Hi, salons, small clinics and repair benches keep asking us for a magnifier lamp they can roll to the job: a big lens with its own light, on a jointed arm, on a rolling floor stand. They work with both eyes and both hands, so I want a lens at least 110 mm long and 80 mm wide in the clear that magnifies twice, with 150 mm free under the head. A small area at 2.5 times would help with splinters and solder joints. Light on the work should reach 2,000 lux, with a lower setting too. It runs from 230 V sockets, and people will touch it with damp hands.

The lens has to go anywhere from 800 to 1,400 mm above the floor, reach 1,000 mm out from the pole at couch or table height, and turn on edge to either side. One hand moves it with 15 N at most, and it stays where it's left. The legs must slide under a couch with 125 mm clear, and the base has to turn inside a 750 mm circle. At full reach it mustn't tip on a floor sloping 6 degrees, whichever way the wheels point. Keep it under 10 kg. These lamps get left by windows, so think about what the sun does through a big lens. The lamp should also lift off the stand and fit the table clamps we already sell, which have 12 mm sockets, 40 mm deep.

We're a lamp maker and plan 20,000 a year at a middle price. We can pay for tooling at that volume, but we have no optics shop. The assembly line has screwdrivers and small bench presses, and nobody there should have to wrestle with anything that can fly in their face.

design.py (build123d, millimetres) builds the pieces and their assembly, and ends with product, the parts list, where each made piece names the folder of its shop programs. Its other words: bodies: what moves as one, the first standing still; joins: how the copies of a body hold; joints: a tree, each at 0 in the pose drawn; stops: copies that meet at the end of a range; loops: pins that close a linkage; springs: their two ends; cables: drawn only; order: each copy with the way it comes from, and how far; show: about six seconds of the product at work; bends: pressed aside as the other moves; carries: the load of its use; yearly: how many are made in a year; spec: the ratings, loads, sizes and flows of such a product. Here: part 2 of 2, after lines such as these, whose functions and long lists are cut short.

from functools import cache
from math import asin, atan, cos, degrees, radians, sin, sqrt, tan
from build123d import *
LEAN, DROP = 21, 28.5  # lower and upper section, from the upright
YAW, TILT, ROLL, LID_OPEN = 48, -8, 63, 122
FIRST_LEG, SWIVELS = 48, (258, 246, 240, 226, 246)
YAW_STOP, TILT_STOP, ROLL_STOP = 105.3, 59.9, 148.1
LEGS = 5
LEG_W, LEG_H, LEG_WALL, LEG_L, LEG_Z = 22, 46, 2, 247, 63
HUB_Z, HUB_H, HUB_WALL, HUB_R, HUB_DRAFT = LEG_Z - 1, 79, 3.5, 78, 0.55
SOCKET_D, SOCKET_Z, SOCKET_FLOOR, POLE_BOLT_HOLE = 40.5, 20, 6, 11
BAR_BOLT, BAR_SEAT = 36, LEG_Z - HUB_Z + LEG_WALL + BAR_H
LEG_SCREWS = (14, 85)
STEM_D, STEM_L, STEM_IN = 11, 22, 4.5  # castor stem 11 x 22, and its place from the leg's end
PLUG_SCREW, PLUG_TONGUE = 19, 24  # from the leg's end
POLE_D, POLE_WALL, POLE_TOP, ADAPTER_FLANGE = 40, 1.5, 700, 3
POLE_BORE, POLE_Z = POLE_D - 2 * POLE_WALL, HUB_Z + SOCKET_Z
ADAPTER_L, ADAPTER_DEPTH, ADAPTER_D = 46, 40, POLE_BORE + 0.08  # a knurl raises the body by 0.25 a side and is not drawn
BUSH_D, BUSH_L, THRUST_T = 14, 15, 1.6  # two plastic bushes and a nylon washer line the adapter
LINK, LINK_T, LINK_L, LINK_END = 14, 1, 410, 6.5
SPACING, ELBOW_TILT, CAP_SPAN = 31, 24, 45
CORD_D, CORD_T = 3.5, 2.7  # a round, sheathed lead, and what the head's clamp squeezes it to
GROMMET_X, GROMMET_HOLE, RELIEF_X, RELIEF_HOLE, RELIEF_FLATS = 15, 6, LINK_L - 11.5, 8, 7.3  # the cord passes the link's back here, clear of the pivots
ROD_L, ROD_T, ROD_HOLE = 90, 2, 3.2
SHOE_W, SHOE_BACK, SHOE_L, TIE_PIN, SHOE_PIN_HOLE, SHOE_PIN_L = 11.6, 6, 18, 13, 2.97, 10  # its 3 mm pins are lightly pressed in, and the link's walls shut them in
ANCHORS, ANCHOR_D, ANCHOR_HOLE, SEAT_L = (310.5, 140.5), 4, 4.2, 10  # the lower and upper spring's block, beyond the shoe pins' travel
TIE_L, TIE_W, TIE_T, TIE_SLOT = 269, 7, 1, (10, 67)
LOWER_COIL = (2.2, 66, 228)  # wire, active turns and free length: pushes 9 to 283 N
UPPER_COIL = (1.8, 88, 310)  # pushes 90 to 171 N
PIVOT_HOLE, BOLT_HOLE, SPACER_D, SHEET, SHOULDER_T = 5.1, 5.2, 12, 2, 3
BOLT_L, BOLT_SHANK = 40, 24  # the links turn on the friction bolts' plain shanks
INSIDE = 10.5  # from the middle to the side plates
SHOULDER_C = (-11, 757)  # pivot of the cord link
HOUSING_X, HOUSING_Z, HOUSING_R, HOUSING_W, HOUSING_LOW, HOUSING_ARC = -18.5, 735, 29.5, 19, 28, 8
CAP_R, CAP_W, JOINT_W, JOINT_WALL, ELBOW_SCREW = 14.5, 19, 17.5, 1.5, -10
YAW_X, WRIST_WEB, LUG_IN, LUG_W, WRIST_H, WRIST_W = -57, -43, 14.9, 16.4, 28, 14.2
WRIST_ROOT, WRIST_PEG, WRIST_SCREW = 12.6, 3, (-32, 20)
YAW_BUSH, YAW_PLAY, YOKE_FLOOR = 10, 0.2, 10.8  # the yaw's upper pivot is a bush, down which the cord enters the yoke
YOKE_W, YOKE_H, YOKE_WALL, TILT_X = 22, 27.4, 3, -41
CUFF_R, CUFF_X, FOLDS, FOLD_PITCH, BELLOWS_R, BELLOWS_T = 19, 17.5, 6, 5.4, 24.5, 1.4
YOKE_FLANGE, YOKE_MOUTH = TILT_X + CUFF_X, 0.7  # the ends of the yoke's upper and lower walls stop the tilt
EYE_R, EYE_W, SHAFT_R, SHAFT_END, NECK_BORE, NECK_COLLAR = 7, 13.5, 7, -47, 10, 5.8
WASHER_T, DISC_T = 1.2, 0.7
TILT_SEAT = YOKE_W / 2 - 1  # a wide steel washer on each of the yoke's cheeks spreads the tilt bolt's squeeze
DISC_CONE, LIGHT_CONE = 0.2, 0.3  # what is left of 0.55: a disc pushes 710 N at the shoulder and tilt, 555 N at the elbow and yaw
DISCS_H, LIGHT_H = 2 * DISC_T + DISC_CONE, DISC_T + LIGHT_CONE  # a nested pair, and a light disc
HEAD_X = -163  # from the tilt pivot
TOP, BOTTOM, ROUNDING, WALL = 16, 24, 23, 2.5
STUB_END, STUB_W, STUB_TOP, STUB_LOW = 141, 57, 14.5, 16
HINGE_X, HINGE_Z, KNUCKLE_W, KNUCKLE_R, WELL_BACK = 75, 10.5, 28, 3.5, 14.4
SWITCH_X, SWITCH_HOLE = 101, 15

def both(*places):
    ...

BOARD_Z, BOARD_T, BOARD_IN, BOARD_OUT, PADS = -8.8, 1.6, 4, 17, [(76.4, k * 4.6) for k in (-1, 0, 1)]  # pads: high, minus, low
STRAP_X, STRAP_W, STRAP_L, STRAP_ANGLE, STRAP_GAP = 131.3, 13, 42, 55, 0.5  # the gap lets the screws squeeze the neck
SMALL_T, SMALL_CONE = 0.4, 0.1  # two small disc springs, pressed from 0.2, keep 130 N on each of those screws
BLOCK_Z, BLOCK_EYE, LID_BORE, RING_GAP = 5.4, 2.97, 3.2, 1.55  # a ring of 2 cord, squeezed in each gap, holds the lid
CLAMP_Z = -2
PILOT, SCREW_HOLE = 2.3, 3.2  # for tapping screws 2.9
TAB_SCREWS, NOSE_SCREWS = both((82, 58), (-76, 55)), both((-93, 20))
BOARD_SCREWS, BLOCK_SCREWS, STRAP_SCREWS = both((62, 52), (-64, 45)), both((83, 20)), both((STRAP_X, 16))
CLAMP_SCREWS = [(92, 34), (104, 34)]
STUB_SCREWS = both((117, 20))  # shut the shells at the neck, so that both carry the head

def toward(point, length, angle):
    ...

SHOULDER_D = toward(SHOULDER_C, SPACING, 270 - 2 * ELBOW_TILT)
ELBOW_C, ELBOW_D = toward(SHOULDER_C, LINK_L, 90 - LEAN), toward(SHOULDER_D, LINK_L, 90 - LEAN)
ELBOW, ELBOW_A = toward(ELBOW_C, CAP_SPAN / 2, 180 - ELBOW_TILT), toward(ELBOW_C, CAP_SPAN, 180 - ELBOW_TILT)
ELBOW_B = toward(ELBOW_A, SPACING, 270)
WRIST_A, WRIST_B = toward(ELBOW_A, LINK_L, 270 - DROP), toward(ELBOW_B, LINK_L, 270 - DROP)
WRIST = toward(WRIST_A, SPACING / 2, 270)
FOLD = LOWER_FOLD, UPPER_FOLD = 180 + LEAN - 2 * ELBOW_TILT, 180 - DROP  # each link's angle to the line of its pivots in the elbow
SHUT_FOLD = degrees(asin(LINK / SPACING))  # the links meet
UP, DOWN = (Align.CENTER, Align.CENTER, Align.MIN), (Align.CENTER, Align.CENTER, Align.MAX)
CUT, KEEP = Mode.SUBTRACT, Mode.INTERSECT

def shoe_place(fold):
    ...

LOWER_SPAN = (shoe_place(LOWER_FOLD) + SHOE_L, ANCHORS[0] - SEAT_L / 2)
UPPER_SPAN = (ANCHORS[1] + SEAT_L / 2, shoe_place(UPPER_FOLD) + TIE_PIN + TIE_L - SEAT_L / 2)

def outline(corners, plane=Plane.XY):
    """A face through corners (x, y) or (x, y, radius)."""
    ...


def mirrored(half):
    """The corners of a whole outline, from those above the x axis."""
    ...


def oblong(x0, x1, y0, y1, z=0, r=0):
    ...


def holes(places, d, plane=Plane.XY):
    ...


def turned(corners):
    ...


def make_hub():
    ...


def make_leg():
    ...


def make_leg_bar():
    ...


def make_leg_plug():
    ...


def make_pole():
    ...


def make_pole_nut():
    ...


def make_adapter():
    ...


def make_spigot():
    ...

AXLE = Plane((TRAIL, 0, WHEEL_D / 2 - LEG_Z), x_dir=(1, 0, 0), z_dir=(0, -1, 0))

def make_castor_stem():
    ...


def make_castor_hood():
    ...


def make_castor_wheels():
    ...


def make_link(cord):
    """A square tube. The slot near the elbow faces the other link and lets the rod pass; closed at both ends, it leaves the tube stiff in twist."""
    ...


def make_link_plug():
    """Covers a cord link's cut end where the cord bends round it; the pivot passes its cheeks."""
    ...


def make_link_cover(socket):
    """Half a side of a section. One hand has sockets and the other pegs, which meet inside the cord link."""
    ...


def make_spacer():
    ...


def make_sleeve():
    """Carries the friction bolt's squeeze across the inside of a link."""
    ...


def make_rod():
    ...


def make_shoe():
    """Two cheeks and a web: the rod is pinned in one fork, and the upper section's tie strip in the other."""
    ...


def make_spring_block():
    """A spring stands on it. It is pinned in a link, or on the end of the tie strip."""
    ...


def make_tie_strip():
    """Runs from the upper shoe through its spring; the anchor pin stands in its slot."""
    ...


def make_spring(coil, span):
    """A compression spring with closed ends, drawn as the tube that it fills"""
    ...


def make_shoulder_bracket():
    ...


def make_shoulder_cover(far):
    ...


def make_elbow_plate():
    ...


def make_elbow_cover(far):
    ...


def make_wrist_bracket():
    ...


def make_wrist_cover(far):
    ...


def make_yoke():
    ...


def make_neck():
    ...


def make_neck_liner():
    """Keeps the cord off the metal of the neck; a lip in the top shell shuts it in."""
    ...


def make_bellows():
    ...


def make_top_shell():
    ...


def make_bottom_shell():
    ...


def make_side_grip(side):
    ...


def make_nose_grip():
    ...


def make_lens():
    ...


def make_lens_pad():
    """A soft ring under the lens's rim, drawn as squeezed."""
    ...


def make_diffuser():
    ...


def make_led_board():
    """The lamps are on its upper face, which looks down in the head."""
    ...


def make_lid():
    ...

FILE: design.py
def make_hinge_block():
    """Two eyes for the lid's pin, on a plate that shuts the well."""
    with BuildPart() as block:
        extrude(oblong(HINGE_X - 5, HINGE_X + 15, -24, 24, BLOCK_Z - 2, 2), 2)
        for side in (1, -1):
            extrude(oblong(HINGE_X - 3.7, HINGE_X + 3.7, *sorted((side * (KNUCKLE_W / 2 + RING_GAP), side * 20)), BLOCK_Z), TOP - WALL - BLOCK_Z, taper=0.55)
        holes([(HINGE_X, HINGE_Z)], BLOCK_EYE, Plane.XZ)
        holes(BLOCK_SCREWS, SCREW_HOLE)
    return block.part

def make_cord_clamp():
    (x0, y), (x1, _) = CLAMP_SCREWS
    with BuildPart() as clamp:
        extrude(oblong(x0 - 4, x1 + 4, y - 4, y + 4, CLAMP_Z, 3), -2.5)
        holes(CLAMP_SCREWS, SCREW_HOLE)
    return clamp.part


def strap_face(depth, bend, saddle):
    apex = (SHAFT_R + depth) / cos(radians(STRAP_ANGLE))
    y, z = (apex - STRAP_GAP - depth) / tan(radians(STRAP_ANGLE)), -STRAP_GAP - depth
    return [(-STRAP_L / 2, z), (-y, z, bend), (0, -apex, saddle), (y, z, bend), (STRAP_L / 2, z)]


def make_neck_clamp():
    with BuildPart() as strap:
        extrude(outline([*strap_face(0, 2 * SHEET, SHAFT_R), *strap_face(SHEET, SHEET, SHAFT_R + SHEET)[::-1]], Plane.YZ), STRAP_W / 2, both=True)
        holes([(0, y) for _, y in STRAP_SCREWS], SCREW_HOLE)
    return strap.part


# ---- Bought parts


def make_screw(d, length, head, high, recess, rim=0.3):
    with BuildPart() as screw:
        add(turned([(0, high), (head / 2 - (1 - rim) * high / 2, high, (1 - rim) * high / 2), (head / 2, rim * high), (head / 2, 0), (d / 2, 0), (d / 2, 0.5 - length), (d / 2 - 0.5, -length), (0, -length)]))
        with BuildSketch(Plane.XY.offset(high)):
            if recess == "cross":
                with PolarLocations(0, 2, angular_range=180):
                    Rectangle(0.55 * head, 0.7)
            else:
                RegularPolygon(recess / 2, 6, major_radius=False)
        extrude(amount=-0.6 * high, mode=CUT)
    return screw.part


def make_hexagon(flats, high, d, length=0):
    """A bolt, or with no length a lock nut."""
    with BuildPart() as piece:
        with BuildSketch():
            RegularPolygon(flats / 2, 6, major_radius=False)
        extrude(amount=high)
        if length:
            Cylinder(d / 2, length, align=DOWN)
        else:
            Cylinder(flats / 2 - 0.3, high + 1.5, align=UP)
            Hole(d / 2)
    return piece.part


def make_washer(bore, d, t, cone=0):
    return turned([(bore / 2, cone), (d / 2, 0), (d / 2, t), (bore / 2, t + cone)])


def make_rivet(grip):
    """Semi-tubular, as set."""
    return turned([(0, 1.5), (2.5, 1.5, 8), (4.5, 0.4), (4.5, 0), (2.5, 0), (2.5, -grip), (3.75, -grip), (3.75, -grip - 1), (1.75, -grip - 1), (1.75, 1 - grip), (0, 1 - grip)])


def make_pin(length, d=3):
    with BuildPart() as pin:
        Cylinder(d / 2, length, align=UP)
        chamfer(pin.edges().filter_by(GeomType.CIRCLE), 0.3)
    return pin.part


def make_o_ring():
    with BuildPart() as ring:
        Torus(2.5, 1)
    return ring.part


def make_grommet():
    r, lip = GROMMET_HOLE / 2, 1.5
    return turned([(2, lip, 0.6), (r + lip, lip, 0.6), (r + lip, 0), (r, 0), (r, -LINK_T), (r + lip, -LINK_T), (r + lip, -LINK_T - lip, 0.6), (2, -LINK_T - lip, 0.6)])


def make_strain_relief():
    """Its halves are shut round the cord, and snap into a hole with two flats; the ridges inside are not drawn"""
    r, bore = RELIEF_HOLE / 2, CORD_D / 2
    with BuildPart() as relief:
        add(turned([(bore, 0), (r - 0.1, 0), (r - 0.1, -LINK_T - 0.1), (r + 0.5, -LINK_T - 0.1), (r - 0.9, -6), (bore, -6, 0.6)]))
        Box(2 * RELIEF_HOLE, RELIEF_FLATS - 0.2, 20, mode=KEEP)
        add(turned([(bore, 3.5, 0.6), (r + 1, 3.5, 0.8), (r + 1, 0), (bore, 0)]))
    return relief.part


def make_yaw_bush():
    r = YAW_BUSH / 2 + 0.02
    return turned([(4, 1, 0.5), (7.5, 1), (7.5, 0), (r, 0), (r, -6), (r - 0.4, -6.5), (4, -6.5)])


def make_dc_socket():
    return turned([(0, -10), (2.78, -10), (2.78, 0), (5.5, 0), (5.5, -22, 3), (3, -34), (0, -34)])


def make_dc_plug():
    """The barrel of a DC plug 5.5 x 2.1."""
    return turned([(0, -9.5), (2.75, -9.5, 0.5), (2.75, 0), (5.5, 0), (5.5, 18, 3), (3, 30), (0, 30)])


def make_switch():
    r = SWITCH_HOLE / 2
    with BuildPart() as switch:
        add(turned([(0, 1.8), (9, 1.8, 0.9), (9, 0), (r - 0.15, 0), (r - 0.15, -12), (0, -12)]))
        extrude(outline([(-r - 0.5, -WALL), (r + 0.5, -WALL), (r - 0.5, -11), (0.5 - r, -11)], Plane.XZ), 1.5, both=True)  # sprung wings
        Sphere(6.3, mode=CUT)
        with Locations([(x, y, -12) for x, y in ((0, -4), (0, 0), (0, 4))]):
            Box(4.8, 0.8, 7, align=DOWN)
    return switch.part


def make_rocker():
    with BuildPart() as rocker:
        Sphere(6.1)
        extrude(outline([(-8, 4), (0, 2.6), (8, 4), (8, -3), (-8, -3)], Plane.YZ), 8, both=True, mode=KEEP)
    return rocker.part


def make_power_supply():
    """Plug-in, with a CEE 7/16 nose; it lies on its side, with the pins toward +y and the lead toward -x."""
    with BuildPart() as case:
        Box(72, 31, 44)
        fillet(case.edges().filter_by(Axis.Y), 6)
        with Locations(Plane((4, 15.5, 0), x_dir=(0, 0, 1), z_dir=(0, 1, 0))):
            add(extrude(outline(mirrored([(17.6, 0), (12.6, 6.8), (-12.6, 6.8), (-17.6, 0)])), 17, dir=(0, 0, 1), mode=Mode.PRIVATE))
            with Locations((9.3, 0), (-9.3, 0)):
                Cylinder(2, 36, align=UP)
        with Locations(Plane.YZ.offset(-36)):
            Cone(2.8, 3.8, 10, align=DOWN)
    return case.part


# ---- Places


def arm(point, angle=0, side=-1, out=0):
    """A place in the arm's plane, with z toward the near (-1) or far (1) side."""
    return Location(Plane((point[0], side * out, point[1]), x_dir=(cos(radians(angle)), 0, sin(radians(angle))), z_dir=(0, side, 0)))


FLIP = Rot(180, 0, 0)
legs = [Rot(0, 0, FIRST_LEG + k * 360 / LEGS) * Pos(HUB_R, 0, LEG_Z) for k in range(LEGS)]
castors = [Pos((leg * Pos(LEG_L - STEM_IN, 0)).position) * Rot(0, 0, swivel) for leg, swivel in zip(legs, SWIVELS)]
cord_links = [arm(ELBOW_C, 270 - LEAN, 1), arm(ELBOW_A, 270 - DROP)]
spring_links = [arm(ELBOW_D, 270 - LEAN), arm(ELBOW_B, 270 - DROP, 1)]
shoes = [link * Pos(shoe_place(fold), 0) for link, fold in zip(spring_links, FOLD)]
rods = [link * Pos(toward((0, 0), SPACING, fold)) * Rot(0, 0, -degrees(asin(SPACING * sin(radians(fold)) / ROD_L))) for link, fold in zip(spring_links, FOLD)]
blocks = [*[link * Pos(x, 0) for link, x in zip(spring_links, ANCHORS)], shoes[1] * Pos(TIE_PIN + TIE_L, 0)]
covers = [half for link in cord_links for half in (link, link * Pos(LINK_L, 0) * Rot(0, 180, 0))]
PIVOTS = [SHOULDER_C, SHOULDER_D, ELBOW_C, ELBOW_D, ELBOW_A, ELBOW_B, WRIST_A, WRIST_B]
FRICTION = [(SHOULDER_D, 0, INSIDE + SHOULDER_T), (ELBOW_B, -ELBOW_TILT, INSIDE + SHEET)]
shoulder_brake, elbow_brake = [arm(pivot, 0, 1, out) for pivot, _, out in FRICTION]
HOUSING = (HOUSING_X, HOUSING_Z)
yoke = Pos(WRIST[0] + YAW_X, 0, WRIST[1]) * Rot(0, 0, YAW)
neck = yoke * Pos(TILT_X, 0) * Rot(0, TILT, 0)
head = neck * Rot(ROLL, 0, 0) * Pos(HEAD_X, 0)
hinge = head * Pos(HINGE_X, 0, HINGE_Z)
switch = head * Pos(SWITCH_X, 0, STUB_TOP)
coupling = Pos(630, -350, 5.5) * Rot(0, 0, -60) * Rot(0, 90, 0)
supply = Pos(750, -450, 22) * Rot(0, 0, -30)
across = Rot(90, 0, 0)


def from_below(places, z):
    return [head * Pos(x, y, z) * FLIP for x, y in places]


def stack(place, high, nested=1):
    """Disc springs rim to rim, for twice the travel: singly, or in nested pairs."""
    steps = [Pos(Z=k * DISC_T) for k in range(nested)]
    return [place * Pos(Z=high) * step for step in [FLIP * step for step in steps[::-1]] + steps]


if __name__ == "__main__":
    leg, leg_bar, leg_plug = make_leg(), make_leg_bar(), make_leg_plug()
    leg_screw, bar_bolt = make_screw(5, 10, 9.5, 2.75, 3), make_screw(8, 50, 13, 8, 6, 0.9)
    stem, hood, wheel = make_castor_stem(), make_castor_hood(), make_castor_wheels()
    cord_link, spring_link, peg_cover, socket_cover = make_link(True), make_link(False), make_link_cover(False), make_link_cover(True)
    spacer, sleeve, rod, shoe, shoe_pin = make_spacer(), make_sleeve(), make_rod(), make_shoe(), make_pin(SHOE_PIN_L)
    elbow_plate, o_ring, rivet = make_elbow_plate(), make_o_ring(), make_rivet(2 * (INSIDE + SHEET))
    link_plug, grommet, relief, spring_block = make_link_plug(), make_grommet(), make_strain_relief(), make_spring_block()
    anchor_pin, bush = make_washer(2.4, ANCHOR_D + 0.04, LINK), make_washer(12.02, BUSH_D + 0.04, BUSH_L)
    friction_bolt, small_disc = make_hexagon(8, 3.5, 5, BOLT_L), make_washer(3.2, 8, SMALL_T, SMALL_CONE)
    disc, light_disc = make_washer(5.2, 15, DISC_T, DISC_CONE), make_washer(5.2, 15, DISC_T, LIGHT_CONE)
    washer, lock_nut, cover_screw = make_washer(5.3, 15, WASHER_T), make_hexagon(8, 4.7, 5), make_screw(3, 5, 5.6, 2.4, "cross")
    plug_screw, tilt_washer = make_screw(3.5, 13, 6.6, 2.9, "cross"), make_washer(5.3, 15, YOKE_W / 2 - TILT_SEAT)
    short_screw, long_screw = make_screw(2.9, 9.5, 5.5, 2.4, "cross"), make_screw(2.9, 13, 5.5, 2.4, "cross")
    assembly = Compound(children=[
        Location((0, 0, HUB_Z), (0, 0, FIRST_LEG)) * make_hub(),  # Hub-1
        *[place * leg for place in legs],  # Leg
        *[place * Pos(Z=LEG_WALL) * leg_bar for place in legs],  # Leg bar
        *[place * Pos(BAR_BOLT - HUB_R, 0, LEG_WALL) * FLIP * bar_bolt for place in legs],  # Bar bolt
        *[place * Pos(x, 0) * FLIP * leg_screw for x in LEG_SCREWS for place in legs],  # Leg screw
        *[place * Pos(LEG_L, 0) * leg_plug for place in legs],  # Leg plug
        *[place * Pos(LEG_L - PLUG_SCREW, 0) * FLIP * plug_screw for place in legs],  # Plug screw
        *[place * stem for place in castors],  # Castor stem
        *[place * hood for place in castors],  # Castor hood
        *[place * AXLE.location * wheel for place in castors],  # Castor wheels

        Pos(0, 0, POLE_Z) * make_pole(),  # Pole-1
        Pos(0, 0, POLE_Z) * FLIP * make_pole_nut(),  # Pole nut-1

        Pos(0, 0, POLE_Z - SOCKET_FLOOR) * FLIP * make_washer(10.5, 20, 2),  # Pole washer-1
        Pos(0, 0, POLE_Z - SOCKET_FLOOR - 2) * FLIP * make_hexagon(16, 6.4, 10, 20),  # Pole bolt-1
        Pos(0, 0, POLE_TOP) * make_adapter(),  # Adapter-1
        Pos(0, 0, POLE_TOP - ADAPTER_DEPTH - THRUST_T) * make_washer(6.4, 12, THRUST_T),  # Thrust washer-1
        *[Pos(0, 0, POLE_TOP - depth) * bush for depth in (ADAPTER_DEPTH, BUSH_L)],  # Swivel bush
        Pos(0, 0, POLE_TOP - ADAPTER_DEPTH) * make_spigot(),  # Spigot-1
        arm(HOUSING) * make_shoulder_bracket(),  # Shoulder bracket-1
        arm(HOUSING) * make_shoulder_cover(False),  # Near shoulder cover-1
        arm(HOUSING, 0, 1) * make_shoulder_cover(True),  # Far shoulder cover-1
        *[place * cord_link for place in cord_links],  # Cord link
        *[place * spring_link for place in spring_links],  # Spring link
        *[place * Pos(Z=LINK / 2) * peg_cover for place in covers],  # Peg cover
        *[place * FLIP * Pos(Z=LINK / 2) * socket_cover for place in covers],  # Socket cover
        *[place * link_plug for place in (*cord_links, covers[3])],  # Link plug
        *[place * Pos(GROMMET_X, -LINK / 2) * across * grommet for place in cord_links],  # Grommet
        *[place * Pos(RELIEF_X, -LINK / 2) * across * relief for place in cord_links],  # Strain relief
        *[arm(pivot) * sleeve for pivot, _, _ in FRICTION],  # Sleeve
        *[place * shoe for place in shoes],  # Shoe
        *[place * Pos(Z=-SHOE_PIN_L / 2) * shoe_pin for place in (*shoes, shoes[1] * Pos(TIE_PIN, 0))],  # Shoe pin
        *[place * rod for place in rods],  # Rod
        shoes[1] * Pos(TIE_PIN, 0) * make_tie_strip(),  # Tie strip-1
        *[place * spring_block for place in blocks],  # Spring block
        *[place * Pos(Z=-LINK / 2) * anchor_pin for place in blocks[:2]],  # Anchor pin
        blocks[2] * Pos(Z=-SHOE_PIN_L / 2) * make_pin(SHOE_PIN_L, ANCHOR_D),  # Block pin-1
        spring_links[0] * Plane.YZ.offset(LOWER_SPAN[0]).location * make_spring(LOWER_COIL, LOWER_SPAN),  # Lower spring-1
        spring_links[1] * Plane.YZ.offset(UPPER_SPAN[0]).location * make_spring(UPPER_COIL, UPPER_SPAN),  # Upper spring-1
        *[arm(pivot, 0, side, LINK / 2) * spacer for pivot in PIVOTS for side in (-1, 1)],  # Spacer
        arm(SHOULDER_C, out=INSIDE + SHOULDER_T) * make_rivet(2 * (INSIDE + SHOULDER_T)),  # Shoulder rivet-1
        *[arm(pivot, out=INSIDE + SHEET) * rivet for pivot in (ELBOW_C, ELBOW_D, ELBOW_A, WRIST_A, WRIST_B)],  # Rivet
        *[arm(pivot, angle, -1, out) * friction_bolt for pivot, angle, out in FRICTION],  # Friction bolt
        *[place * disc for place in stack(shoulder_brake, DISCS_H, 2)],  # Disc spring
        *[place * light_disc for place in stack(elbow_brake, LIGHT_H)],  # Light disc spring
        *[place * lock_nut for place in (shoulder_brake * Pos(Z=2 * DISCS_H), elbow_brake * Pos(Z=2 * LIGHT_H))],  # Friction nut
        *[arm(ELBOW, turn - ELBOW_TILT, side, INSIDE) * elbow_plate for side, turn in ((-1, 0), (1, 180))],  # Elbow plate
        arm(ELBOW, -ELBOW_TILT) * make_elbow_cover(False),  # Near elbow cover-1
        arm(ELBOW, 180 - ELBOW_TILT, 1) * make_elbow_cover(True),  # Far elbow cover-1
        *[arm(HOUSING, 0, side, INSIDE + SHOULDER_T + JOINT_WALL) * cover_screw for side in (-1, 1)],  # Cover screw
        *[arm(toward(ELBOW, ELBOW_SCREW, 90 - ELBOW_TILT), 0, side, INSIDE + SHEET + JOINT_WALL) * cover_screw for side in (-1, 1)],  # Cover screw
        arm(WRIST) * make_wrist_bracket(),  # Wrist bracket-1
        arm(WRIST) * make_wrist_cover(False),  # Near wrist cover-1
        arm(WRIST, 0, 1) * make_wrist_cover(True),  # Far wrist cover-1
        yoke * make_yoke(),  # Yoke-1
        yoke * Pos(Z=LUG_IN + SHEET) * make_yaw_bush(),  # Yaw bush-1
        yoke * Pos(Z=-LUG_IN) * washer,  # Friction washer-1
        yoke * Pos(Z=-YOKE_FLOOR) * make_washer(5.3, 10, 1),  # Yaw washer-1
        yoke * Pos(Z=1 - YOKE_FLOOR) * make_screw(5, 16, 9.5, 2.75, 3),  # Yaw bolt-1
        *[place * light_disc for place in stack(yoke * FLIP * Pos(Z=LUG_IN + SHEET), LIGHT_H)],  # Light disc spring
        yoke * FLIP * Pos(Z=LUG_IN + SHEET + 2 * LIGHT_H) * lock_nut,  # Lock nut-1
        neck * across * make_neck(),  # Neck-1
        neck * Pos(SHAFT_END, 0) * Rot(0, 90, 0) * make_neck_liner(),  # Neck liner-1
        *[neck * across * turn * Pos(Z=EYE_W / 2) * washer for turn in (Location(), FLIP)],  # Friction washer
        *[neck * across * turn * Pos(Z=TILT_SEAT) * tilt_washer for turn in (Location(), FLIP)],  # Tilt washer
        *[neck * across * Pos(Z=YOKE_W / 2 + z) * disc for z in (0, DISC_T)],  # Disc spring
        neck * across * Pos(Z=YOKE_W / 2 + DISCS_H) * make_screw(5, 30, 9.5, 2.75, 3),  # Tilt bolt-1
        neck * across * FLIP * Pos(Z=YOKE_W / 2) * lock_nut,  # Lock nut-2
        yoke * Pos(YOKE_FLANGE, 0) * Rot(0, 90 + TILT / 2, 0) * Pos(Z=-CUFF_X) * make_bellows(),  # Bellows-1
        head * make_top_shell(),  # Top shell-1
        head * make_bottom_shell(),  # Bottom shell-1
        head * make_side_grip(-1),  # Near grip-1
        head * make_side_grip(1),  # Far grip-1
        head * make_nose_grip(),  # Nose grip-1
        head * make_lens(),  # Lens-1
        head * make_lens_pad(),  # Lens pad-1
        head * make_diffuser(),  # Diffuser-1
        head * Pos(Z=BOARD_Z) * FLIP * make_led_board(),  # LED board-1
        hinge * Rot(0, LID_OPEN, 0) * make_lid(),  # Lid-1
        hinge * across * Pos(Z=-20) * make_pin(40),  # Lid pin-1
        *[hinge * across * Pos(Z=side * (KNUCKLE_W + RING_GAP) / 2) * o_ring for side in (1, -1)],  # Friction ring
        head * make_hinge_block(),  # Hinge block-1
        head * make_cord_clamp(),  # Cord clamp-1
        head * Pos(STRAP_X, 0) * make_neck_clamp(),  # Neck clamp-1
        *[place * small_disc for ear in from_below(STRAP_SCREWS, -STRAP_GAP - SHEET) for place in stack(ear, SMALL_T + SMALL_CONE)],  # Small disc spring
        switch * make_switch(),  # Switch-1
        switch * make_rocker(),  # Rocker-1
        *[place * short_screw for place in [arm(WRIST, 0, 1) * Pos(x, y, 2) for x, y in both(WRIST_SCREW)] + from_below(BLOCK_SCREWS, BLOCK_Z - 2)],  # Short screw
        *[place * short_screw for place in from_below(CLAMP_SCREWS, CLAMP_Z - 2.5) + from_below(BOARD_SCREWS, BOARD_Z - BOARD_T)],  # Short screw
        *[place * long_screw for place in from_below(STRAP_SCREWS, -STRAP_GAP - SHEET - 2 * (SMALL_T + SMALL_CONE)) + from_below(TAB_SCREWS + NOSE_SCREWS + STUB_SCREWS, -3)],  # Long screw
        coupling * make_dc_socket(),  # Lead socket-1
        coupling * make_dc_plug(),  # Supply plug-1
        supply * make_power_supply(),  # Power supply-1
    ])


# ---- How it moves and goes together


def at(place, *point):
    return list((place * Pos(*(point or (0, 0, 0)))).position)


def way(place, *direction):
    return list(Vector(at(place, *direction)) - Vector(at(place)))


def copies(name, *numbers):
    return [f"{name}-{n}" for n in numbers]


def each(*names):
    return [f"{name}-1" for name in names]


def turns(name, on, place, axis=(0, 0, 1), **words):
    return {"name": name, "type": "hinge", "on": on, "moves": name, "at": at(place), "axis": way(place, *axis), **words}


def put(names, place=Location(), direction=(0, 0, 1), travel=60):
    return {"put": [names] if isinstance(names, str) else names, "from": way(place, *direction), "travel": travel}


def group(name, first, *steps):
    return {"group": name, "steps": [{"put": [first]}, *steps]}


def made(name, material, finish):
    return {name: {"folder": name.lower().replace(" ", "_"), "material": material, "finish": finish}}


def bought(name, sold_as, finish="zinc steel", **words):
    return {name: {"bought": sold_as, "finish": finish, **words}}


WORLD, NEAR, FAR, BELOW, OUT, BACK = Location(), (0, -1, 0), (0, 1, 0), (0, 0, -1), (1, 0, 0), (-1, 0, 0)
PAINT, WHITE, GREY, BLACK = "#dcdcd5 paint", "#dfded8 plastic", "#9a9a94 plastic", "black plastic"
STEEL, SHEET_STEEL, ARM_STEEL = "mild steel S235", "steel DC01", "structural steel S355"
CASTOR, ROCKER = "twin wheel castor 50, hooded, 43 wide, stem 11 x 22, 30 kg", "snap-in switch with a round rocker, hole 15, on-off-on, 3 A"
SECTIONS = [(1, "lower", "shoulder", "elbow", PIVOTS[:4], -1), (2, "upper", "elbow", "wrist", PIVOTS[4:], 1)]
SPRUNG, LARGE_DISC = {"finish": "blackened steel", "material": "spring steel"}, "disc spring to DIN 2093, 15 x 5.2 x 0.7, 1.25 high, 797 N"

bodies, joints, loops, stops, joins, order = {"stand": []}, [], [], [], [], [{"put": ["Hub-1"]}]

# Legs and castors
for k, (leg_place, castor) in enumerate(zip(legs, castors), 1):
    bodies |= {f"swivel {k}": [f"Castor hood-{k}"], f"wheels {k}": [f"Castor wheels-{k}"]}
    joints += [turns(f"swivel {k}", "stand", castor), turns(f"wheels {k}", f"swivel {k}", castor * AXLE.location)]
    joins.append([f"Castor stem-{k}", f"Leg plug-{k}", "press"])  # by its spring ring; a firm pull takes it out
    order += [put(f"{name}-{k}", direction=BELOW) for name in ("Leg bar", "Bar bolt")] + [put(f"{name}-{k}", leg_place, OUT, 140) for name in ("Leg", "Leg plug")]
    order += [put([*copies("Leg screw", k, k + LEGS), f"Plug screw-{k}"], direction=BELOW), put([f"Castor {part}-{k}" for part in ("stem", "hood", "wheels")], direction=BELOW)]

bodies["shoulder"] = each("Spigot", "Shoulder bracket", "Near shoulder cover", "Far shoulder cover", "Shoulder rivet", "Friction bolt", "Friction nut")
bodies["shoulder"] += copies("Spacer", *range(1, 5)) + copies("Cover screw", 1, 2) + copies("Disc spring", 1, 2, 3, 4)
bodies["elbow"] = ["Friction bolt-2", "Friction nut-2", *copies("Light disc spring", 1, 2), *each("Near elbow cover", "Far elbow cover"), *copies("Elbow plate", 1, 2)]
bodies["elbow"] += copies("Spacer", *range(5, 13)) + copies("Cover screw", 3, 4) + copies("Rivet", 1, 2, 3)
bodies["wrist"] = each("Wrist bracket", "Yaw bush", "Yaw bolt", "Yaw washer", "Friction washer", "Lock nut", "Near wrist cover", "Far wrist cover")
bodies["wrist"] += copies("Spacer", *range(13, 17)) + copies("Rivet", 4, 5) + copies("Short screw", 1, 2) + copies("Light disc spring", 3, 4)
bodies["yaw"] = ["Lock nut-2", *copies("Disc spring", 5, 6), *each("Yoke", "Tilt bolt", "Bellows"), *copies("Friction washer", 2, 3), *copies("Tilt washer", 1, 2)]
bodies["tilt"], bodies["lid"], bodies["rocker"] = each("Neck", "Neck liner"), each("Lid"), each("Rocker")
bodies["roll"] = each("Top shell", "Bottom shell", "Near grip", "Far grip", "Nose grip", "Lens", "Lens pad", "Diffuser", "LED board", "Lid pin", "Hinge block", "Cord clamp", "Neck clamp", "Switch")
bodies["roll"] += copies("Short screw", *range(3, 11)) + copies("Long screw", *range(1, 11)) + copies("Friction ring", 1, 2) + copies("Small disc spring", 1, 2, 3, 4)
joints.append(turns("shoulder", "stand", Pos(Z=POLE_TOP), lifts_off=True))
order += [group("pole", "Pole-1", put("Pole nut-1", direction=BELOW), *map(put, ["Adapter-1", "Thrust washer-1", *copies("Swivel bush", 1, 2)]))]
order += [put("@pole", travel=80), put("Pole washer-1", direction=BELOW), put("Pole bolt-1", direction=BELOW)]

# The upper spring is pressed on to its tie strip on the bench, and stays captive there
lower_link, upper_link = spring_links
order.append(group(
    "cartridge", "Shoe-2", put("Tie strip-1", upper_link, OUT), put("Shoe pin-3", upper_link),
    *[put(name, upper_link, OUT, TIE_L) for name in ("Spring block-2", "Upper spring-1", "Spring block-3")], put("Block pin-1", upper_link),
))
SLID_IN = [("Shoe-1", ["Lower spring-1", "Spring block-1"]), ("@cartridge", [])]

# Each section is a parallelogram. Its rod hangs on the cord link's pivot in the elbow; as the section sinks, the lower rod pushes its shoe and the upper one pulls
for (k, name, root, tip, (cord_root, link_root, cord_tip, link_tip), sense), cord_place, link, shoe_at, fold in zip(SECTIONS, cord_links, spring_links, shoes, FOLD):
    halves, swing = (2 * k - 1, 2 * k), sorted(sense * (end - fold) for end in (SHUT_FOLD, 180 - SHUT_FOLD))
    bodies[name] = [f"{piece}-{k}" for piece in ("Spring link", "Sleeve", "Spring block", "Anchor pin")]
    bodies[f"{name} cord link"] = [f"{piece}-{k}" for piece in ("Cord link", "Link plug", "Grommet", "Strain relief")] + copies("Peg cover", *halves) + copies("Socket cover", *halves)
    bodies[f"{name} rod"] = [f"Rod-{k}"]
    bodies[f"{name} shoe"] = [f"Shoe-{k}", f"Shoe pin-{k}", f"{name.title()} spring-1"]  # only one end of the spring moves with the shoe
    joints += [
        turns(name, root, arm(link_root), range=swing, holds_by=[f"Spacer-{8 * k - 4}", f"Spring link-{k}"]),
        turns(tip, name, arm(link_tip)),
        turns(f"{name} cord link", root, arm(cord_root)),
        {**turns(f"{name} shoe", name, shoe_at, OUT), "type": "slide", "range": [shoe_place(f) - shoe_place(fold) for f in (180 - SHUT_FOLD, SHUT_FOLD)]},
        turns(f"{name} rod", f"{name} shoe", shoe_at),
    ]
    loops += [{"between": [f"{name} {bar}", body], "at": at(place), "axis": NEAR} for bar, body, place in (("cord link", tip, arm(cord_tip)), ("rod", "elbow", cord_place))]
    stops += [{"joint": name, "at": end, "between": [f"Spring link-{k}", f"Cord link-{k}"]} for end in swing]
    joins += [[f"Peg cover-{n}", f"Socket cover-{n}", "glue"] for n in halves] + [[f"Strain relief-{k}", f"Cord link-{k}", "snap"], [f"Swivel bush-{k}", "Adapter-1", "press"]]
    joins.append([f"Anchor pin-{k}", f"Spring link-{k}", "press"])  # held by a slit that is not drawn
    joins.append([f"Shoe pin-{k}", f"Shoe-{k}", "press"])
    first, rest = SLID_IN[k - 1]
    order += [
        group(f"{name} cord link", f"Cord link-{k}", *[put(f"{cover}-{n}", cord_place, (0, 0, side * turn)) for n, turn in zip(halves, (1, -1)) for cover, side in (("Socket cover", -1), ("Peg cover", 1))]),
        group(
            name, f"Spring link-{k}", {"put": [f"Rod-{k}"], "path": [way(link, 112 - shoe_place(fold), 0, 0), way(link, 0, 40, 0)]}, put(first, link, OUT, LINK_L),
            {**put(f"Shoe pin-{k}", link), "aside": {f"Spring link-{k}": way(link, shoe_place(fold) - ANCHORS[1], 0, 0)}},
            *[put(piece, link, OUT, LINK_L) for piece in rest], put(f"Anchor pin-{k}", link), put(f"Sleeve-{k}", link, (-sense, 0, 0)),
            {"put": [f"@{name} cord link"], "path": [way(cord_place, -11.5, 0, 0), way(cord_place, 0, -50, 0)]},
            put(f"Link plug-{k}", cord_place, BACK), put([f"Grommet-{k}", f"Strain relief-{k}"], cord_place, NEAR),
        ),
    ]
bodies["upper shoe"] += ["Shoe pin-3", "Tie strip-1", "Spring block-3", "Block pin-1"]
bodies["upper cord link"].append("Link plug-3")
joins.append(["Shoe pin-3", "Shoe-2", "press"])
springs = [
    {"copy": "Lower spring-1", "from": ["lower shoe", at(lower_link, LOWER_SPAN[0], 0)], "to": ["lower", at(lower_link, LOWER_SPAN[1], 0)]},
    {"copy": "Upper spring-1", "from": ["upper", at(upper_link, UPPER_SPAN[0], 0)], "to": ["upper shoe", at(upper_link, UPPER_SPAN[1], 0)]},
]

# Wrist and head
joints += [
    turns("yaw", "wrist", yoke, range=[-YAW_STOP - YAW, YAW_STOP - YAW], holds_by=["Friction washer-1", "Yoke-1"]),
    turns("tilt", "yaw", neck, FAR, range=[-TILT_STOP - TILT, TILT_STOP - TILT], holds_by=["Friction washer-2", "Neck-1"], flexes="Bellows-1"),
    turns("roll", "tilt", head, OUT, range=[-ROLL_STOP - ROLL, ROLL_STOP - ROLL], holds_by=["Neck clamp-1", "Neck-1"]),
    turns("lid", "roll", hinge, FAR, range=[-LID_OPEN, 0], holds_by=["Friction ring-1", "Lid-1"]),
    turns("rocker", "roll", switch, BACK, range=[-15, 15], holds_by=["Switch-1", "Rocker-1"]),
]
PAIRS = {"yaw": each("Yoke", "Wrist bracket"), "tilt": each("Neck", "Yoke"), "roll": each("Top shell", "Neck"), "lid": each("Lid", "Top shell")}
stops += [{"joint": joint["name"], "at": end, "between": PAIRS[joint["name"]]} for joint in joints if joint["name"] in PAIRS for end in joint["range"]]
joins += [["Pole nut-1", "Pole-1", "weld"], ["Spigot-1", "Shoulder bracket-1", "weld"], ["Adapter-1", "Pole-1", "press"], ["Switch-1", "Top shell-1", "snap"], ["Lens pad-1", "Lens-1", "glue"]]
joins += [["Yaw bush-1", "Wrist bracket-1", "press"], ["Lid pin-1", "Hinge block-1", "press"]]  # the pin's knurl is not drawn
joins += [["Bellows-1", name, "press"] for name in each("Yoke", "Neck")]  # stretched over both flanges; it bends with the tilt and is drawn straight


def from_both_sides(*pairs):
    return [put(name, WORLD, side) for pair in pairs for name, side in zip(pair, (NEAR, FAR))]

def spacers(first, last, place, direction):
    return put(copies("Spacer", *range(first, last + 1)), place, direction)

order += [
    group(
        "arm", "Shoulder bracket-1", put("Spigot-1", direction=BELOW), put("@lower", lower_link, BACK), spacers(1, 4, cord_links[0], FAR),
        put(each("Shoulder rivet", "Friction bolt"), direction=NEAR), *[put(name, direction=FAR) for name in (*copies("Disc spring", 1, 2, 3, 4), "Friction nut-1")],
        put("@upper", direction=BACK), *from_both_sides([copies("Spacer", 5, 7, 9, 11), copies("Spacer", 6, 8, 10, 12)], copies("Elbow plate", 1, 2)),
        put(["Friction bolt-2", *copies("Rivet", 1, 2, 3)], direction=NEAR), *[put(name, direction=FAR) for name in (*copies("Light disc spring", 1, 2), "Friction nut-2")],
        put("Link plug-3", cord_links[1], OUT), put("Wrist bracket-1", direction=BACK), spacers(13, 16, cord_links[1], FAR), put(copies("Rivet", 4, 5), direction=NEAR),
        *from_both_sides(each("Near shoulder cover", "Far shoulder cover"), each("Near elbow cover", "Far elbow cover"), copies("Cover screw", 1, 2), copies("Cover screw", 3, 4)),
        group(
            "neck", "Yoke-1", put("Yaw washer-1", yoke, OUT), put(copies("Friction washer", 2, 3), yoke, BACK), put("Neck-1", yoke, BACK),
            *[put(name, yoke, NEAR) for name in ("Tilt washer-1", *copies("Disc spring", 5, 6), "Tilt bolt-1")], *[put(name, yoke, FAR) for name in ("Tilt washer-2", "Lock nut-2")],
            put("Neck liner-1", neck, BACK), put("Bellows-1", yoke, BACK),
        ),
        put("@neck", yoke, BACK), put("Friction washer-1", direction=BACK), put("Yaw bolt-1"),
        *[put(name, direction=BELOW) for name in (*copies("Light disc spring", 3, 4), "Lock nut-1")], put("Yaw bush-1"),
        put("Far wrist cover-1", direction=FAR), {"put": ["Near wrist cover-1"], "path": [[0, -10, 0], [30, -30, 0]]}, put(copies("Short screw", 1, 2), direction=FAR),
        group(
            "top", "Top shell-1", put(each("Switch", "Rocker"), head), put("Lid-1", head), put(copies("Friction ring", 1, 2), head, BELOW), put("Hinge block-1", head, BELOW),
            {"put": ["Lid pin-1"], "path": [way(head, 0, 44.5, 0), way(head, 0, 0, -30)]}, put(copies("Short screw", 3, 4), head, BELOW),
        ),
        put("@top", head), put(each("Neck clamp", "Cord clamp"), head, BELOW), *[put(copies("Small disc spring", n, n + 2), head, BELOW) for n in (1, 2)],
        put(copies("Long screw", 1, 2) + copies("Short screw", 5, 6), head, BELOW),
        put("Near grip-1", head, NEAR), put("Far grip-1", head, FAR), put("Nose grip-1", head), put("Lens-1", head, BELOW), put("Lens pad-1", head, BELOW), put("LED board-1", head, BELOW),
        put(copies("Short screw", 7, 8, 9, 10), head, BELOW), put("Diffuser-1", head, BELOW), put("Bottom shell-1", head, BELOW), put(copies("Long screw", *range(3, 11)), head, BELOW),
    ),
    put("@arm"), put(each("Power supply", "Lead socket")), put("Supply plug-1", coupling),
]


def cable(d, finish, *points):
    return {"d": d, "finish": finish, "through": [[body, at(place, *point), way(place, *heading)] for body, place, point, heading in points]}


def wire(colour, *points):
    return cable(1.6, f"{colour} plastic", *[("roll", head, point, heading) for point, heading in points])


# The supply sits in the plug, so that only 24 V enters the steel arm
# It plugs into the lamp's own lead, which is gripped where it enters the arm, loops over the elbow, lies slack in the wrist and runs along the axes of yaw and roll to its clamp
# The rocker gives plus to the board's high pad, or to its low pad, which feeds the strings through a resistor
HANG = [(590, -260, 24), (550, -225, 61), (476, -199, 102), (413, -177, 151), (369, -156, 171), (321, -127, 226), (264, -101, 293), (211, -86, 336), (184, -44, 428), (142, -22, 503), (92, -16, 575), (62, -10, 624), (43, 2, 694), (26, 0, 735)]
IN_LINK = [((2, -13, 0), OUT), ((GROMMET_X - 0.5, -8.5, 0), (0.3, 1, 0)), ((GROMMET_X + 0.5, -4.5, 0), (0.3, 1, 0)), ((GROMMET_X + 6, -2, 2.5), OUT), ((GROMMET_X + 25, -3.7, 0), OUT)]
IN_LINK += [((RELIEF_X - 25, -3.7, 0), OUT), ((RELIEF_X - 4, 2.5, 0), OUT), ((RELIEF_X, -1, 0), NEAR), ((RELIEF_X, -10.5, 0), NEAR)]
IN_WRIST = [((-13.5, 23, 0), NEAR), ((-26, -11, 0), BACK), ((-37, 14, 0), FAR), ((-48, 23.5, 0), BACK), ((YAW_X, LUG_IN, 0), NEAR)]
CORD_END = (98, 42, CLAMP_Z + CORD_T / 2)
HIGH, MINUS, LOW = [((x, y, BOARD_Z), BELOW) for x, y in PADS]
cables = [
    cable(CORD_D, "black rubber", ("stand", supply, (-46, 0, 0), BACK), ("stand", coupling, (0, 0, 30), BELOW)),
    cable(
        CORD_D, "black rubber", ("stand", coupling, (0, 0, -34), BELOW),
        *[("stand", WORLD, here, tuple(Vector(after) - Vector(before))) for before, here, after in zip([at(coupling, 0, 0, -34), *HANG], HANG, [*HANG[1:], at(cord_links[0], *IN_LINK[-1][0])])],
        *[("lower cord link", cord_links[0], point, tuple(-Vector(heading))) for point, heading in IN_LINK[::-1]],
        *[("elbow", arm(ELBOW, -ELBOW_TILT), (side * CAP_SPAN / 2, 13, 0), BACK) for side in (1, -1)],
        *[("upper cord link", cord_links[1], *spot) for spot in IN_LINK], *[("wrist", arm(WRIST), *spot) for spot in IN_WRIST],
        ("yaw", yoke, (-12, 0, 0), BACK), ("yaw", yoke, (TILT_X, 0, -EYE_R), BACK),
        ("tilt", neck, (3 - CUFF_X, 0, 0), BACK), ("tilt", neck, (SHAFT_END - 1, 0, 0), BACK), ("roll", head, (110, 10, -1), (-0.6, 1, 0)), ("roll", head, (CORD_END[0], 28, CORD_END[2]), FAR), ("roll", head, CORD_END, FAR),
    ),
    wire("red", (CORD_END, FAR), ((98, 42, -9), NEAR), ((SWITCH_X, 12, -10), NEAR), ((SWITCH_X, 0, -4), (0, 0, 1))),
    wire("black", (CORD_END, FAR), ((90, 45, -3), BACK), ((80, 25, -2), NEAR), MINUS),
    *[wire(colour, ((SWITCH_X, y, -4), BELOW), ((92, y, -9), BACK), ((82, y, -4), BACK), pad) for colour, y, pad in (("white", -4, HIGH), ("grey", 4, LOW))],
]

product = {
    "name": "Magnifier floor lamp",
    "yearly": 20000,
    "pieces": {
        **made("Hub", "aluminium A380", PAINT), **made("Leg", "aluminium 6063-T6", PAINT), **made("Leg bar", STEEL, "zinc steel"), **made("Leg plug", "PA6", BLACK),
        **made("Pole", STEEL, PAINT), **made("Pole nut", STEEL, PAINT), **made("Adapter", "aluminium 6061-T6", PAINT), **made("Spigot", ARM_STEEL, "zinc steel"),
        **made("Shoulder bracket", ARM_STEEL, "zinc steel"), **made("Elbow plate", SHEET_STEEL, PAINT), **made("Wrist bracket", ARM_STEEL, PAINT),
        **made("Cord link", ARM_STEEL, PAINT), **made("Spring link", ARM_STEEL, PAINT), **made("Rod", SHEET_STEEL, "zinc steel"), **made("Tie strip", SHEET_STEEL, "zinc steel"),
        **made("Lower spring", "spring steel", "steel"), **made("Upper spring", "spring steel", "steel"),
        **made("Shoe", "PA6-GF30", WHITE), **made("Sleeve", "PA6-GF30", WHITE), **made("Spacer", "PA6-GF30", WHITE), **made("Spring block", "PA6-GF30", WHITE), **made("Link plug", "PA6", WHITE),
        **made("Peg cover", "ABS", WHITE), **made("Socket cover", "ABS", WHITE), **made("Near wrist cover", "ABS", WHITE), **made("Far wrist cover", "ABS", WHITE),
        **made("Near shoulder cover", "ABS", WHITE), **made("Far shoulder cover", "ABS", WHITE), **made("Near elbow cover", "ABS", WHITE), **made("Far elbow cover", "ABS", WHITE),
        **made("Yoke", "PA6-GF30", WHITE), **made("Neck", "aluminium A380", "aluminium"), **made("Neck liner", "PA6", WHITE), **made("Bellows", "TPE", GREY), **made("Neck clamp", ARM_STEEL, "zinc steel"),
        **made("Top shell", "ABS V0", WHITE), **made("Bottom shell", "ABS V0", WHITE), **made("Hinge block", "ABS V0", WHITE), **made("Cord clamp", "ABS V0", WHITE),
        **made("Near grip", "ABS V0", GREY), **made("Far grip", "ABS V0", GREY), **made("Nose grip", "ABS V0", GREY),
        **made("Diffuser", "PC", "white plastic"), **made("Lid", "PC", "#968e8b plastic"), **made("LED board", "FR4", "white plastic"),
        **bought("Castor stem", CASTOR, material="steel", grams=28), **bought("Castor hood", CASTOR, BLACK, material="PA6", grams=28), **bought("Castor wheels", CASTOR, BLACK, material="PA6", grams=34),
        **bought("Bar bolt", "ISO4762 M8x50"), **bought("Leg screw", "ISO7380 M5x10"), **bought("Pole washer", "ISO7089 M10"), **bought("Pole bolt", "ISO4017 M10x20"), **bought("Plug screw", "TAPPING 3.5x13"),
        **bought("Shoe pin", "ISO2338 3x10"), **bought("Block pin", "ISO2338 4x10"), **bought("Anchor pin", "slotted spring pin ISO 8752 4 x 14, heavy duty", **SPRUNG, grams=1),
        **bought("Swivel bush", "plain sleeve bush 12 x 14 x 15, plastic", "dark grey plastic", material="PA6", grams=0.9), **bought("Thrust washer", "NYLON M6", WHITE),
        **bought("Shoulder rivet", "semi-tubular rivet 5 x 30, oval head, steel, grips 27", material="steel", grams=5, set=True),
        **bought("Rivet", "semi-tubular rivet 5 x 28, oval head, steel, grips 25", material="steel", grams=5, set=True),
        **bought("Disc spring", LARGE_DISC, **SPRUNG, grams=0.9), **bought("Light disc spring", LARGE_DISC, **SPRUNG, grams=0.9),
        **bought("Small disc spring", "disc spring to DIN 2093, 8 x 3.2 x 0.4, 0.6 high, 186 N", **SPRUNG, grams=0.13),
        **bought("Friction bolt", "hexagon bolt with plain shank ISO 4014 M5 x 40, 8.8", material="steel", grams=7, threads=[{"male": True, "d": 5, "pitch": 0.8, "from": [0, 0, -BOLT_SHANK], "to": [0, 0, -BOLT_L]}]),
        **bought("Friction nut", "ISO7040 M5"), **bought("Yaw washer", "ISO7089 M5"), **bought("Yaw bush", "flanged plain bush 8 x 10 x 7.5, flange 15, plastic", "dark grey plastic", material="PA6", grams=0.4),
        **bought("Cover screw", "ISO7045 M3x5"), **bought("Yaw bolt", "ISO7380 M5x16"), **bought("Tilt bolt", "ISO7380 M5x30"), **bought("Lock nut", "ISO7040 M5"),
        **bought("Friction washer", "plastic washer M5, 5.3 x 15 x 1.2, wide, nylon", WHITE, material="PA6", grams=0.2),
        **bought("Tilt washer", "large or penny washer ISO7093 M5, 15 x 1, zinc steel", material="mild steel", grams=1.2),
        **bought("Lid pin", "knurled hinge pin 3 x 40", material="steel", grams=2), **bought("Friction ring", "ORING 3x2", "black rubber"),
        **bought("Grommet", "rubber grommet for a 6 mm hole, 6 x 4, 1 mm panel", "black rubber", material="rubber", grams=0.2),
        **bought("Strain relief", "miniature strain relief bushing, hole 8 x 7.3, round cord 3.5, holds 60 N", WHITE, material="PA6", grams=0.4),
        **bought("Short screw", "TAPPING 2.9x9.5"), **bought("Long screw", "TAPPING 2.9x13"),
        **bought("Lens", "biconvex magnifier lens 130 x 100, 5 dioptres, with a spot of 8", "clear", material="acrylic", grams=265),
        **bought("Lens pad", "die-cut ring of self-adhesive silicone sponge, 130 x 100 over its edge, 2 wide, 1.5 thick", "black rubber", material="rubber", grams=0.7),
        **bought("Switch", ROCKER, BLACK, material="PA6", grams=3), **bought("Rocker", ROCKER, BLACK, material="PA6", grams=1),
        **bought("Power supply", "plug-in power supply 230 V to 24 V, 0.5 A, 12 W, class II, fused, with 1.5 m of lead", BLACK, material="PC", grams=80),
        **bought("Supply plug", "DC plug 5.5 x 2.1, moulded on the supply's lead", BLACK, material="PVC", grams=4),
        **bought("Lead socket", "DC lead, 2.5 m, round 3.5, 2 x 0.35 mm2, with a moulded socket 5.5 x 2.1", BLACK, material="PVC", grams=5),
    },
    "bodies": bodies,
    "joins": joins,
    "joints": joints,
    "loops": loops,
    "stops": stops,
    "springs": springs,
    "bends": [["Bellows-1", name] for name in each("Near wrist cover", "Far wrist cover", "Top shell", "Bottom shell", "Neck clamp")],
    "cables": cables,
    "carries": [{"on": ["Adapter-1"], "newtons": 50}],
    "order": order,
    "show": [
        {"move": {"lower": 40, "upper": -75, "yaw": -YAW, "roll": -ROLL, "tilt": -TILT}, "seconds": 2},
        {"move": {"rocker": 15}, "light": True, "seconds": 0.5},
        {"move": {"lower": 70, "upper": -60, "shoulder": 25}, "seconds": 2},
        {"move": {"lid": -LID_OPEN}, "seconds": 1.5},
    ],
    "spec": {"volts": 230, "watts": 6, "grams": 9100},
}
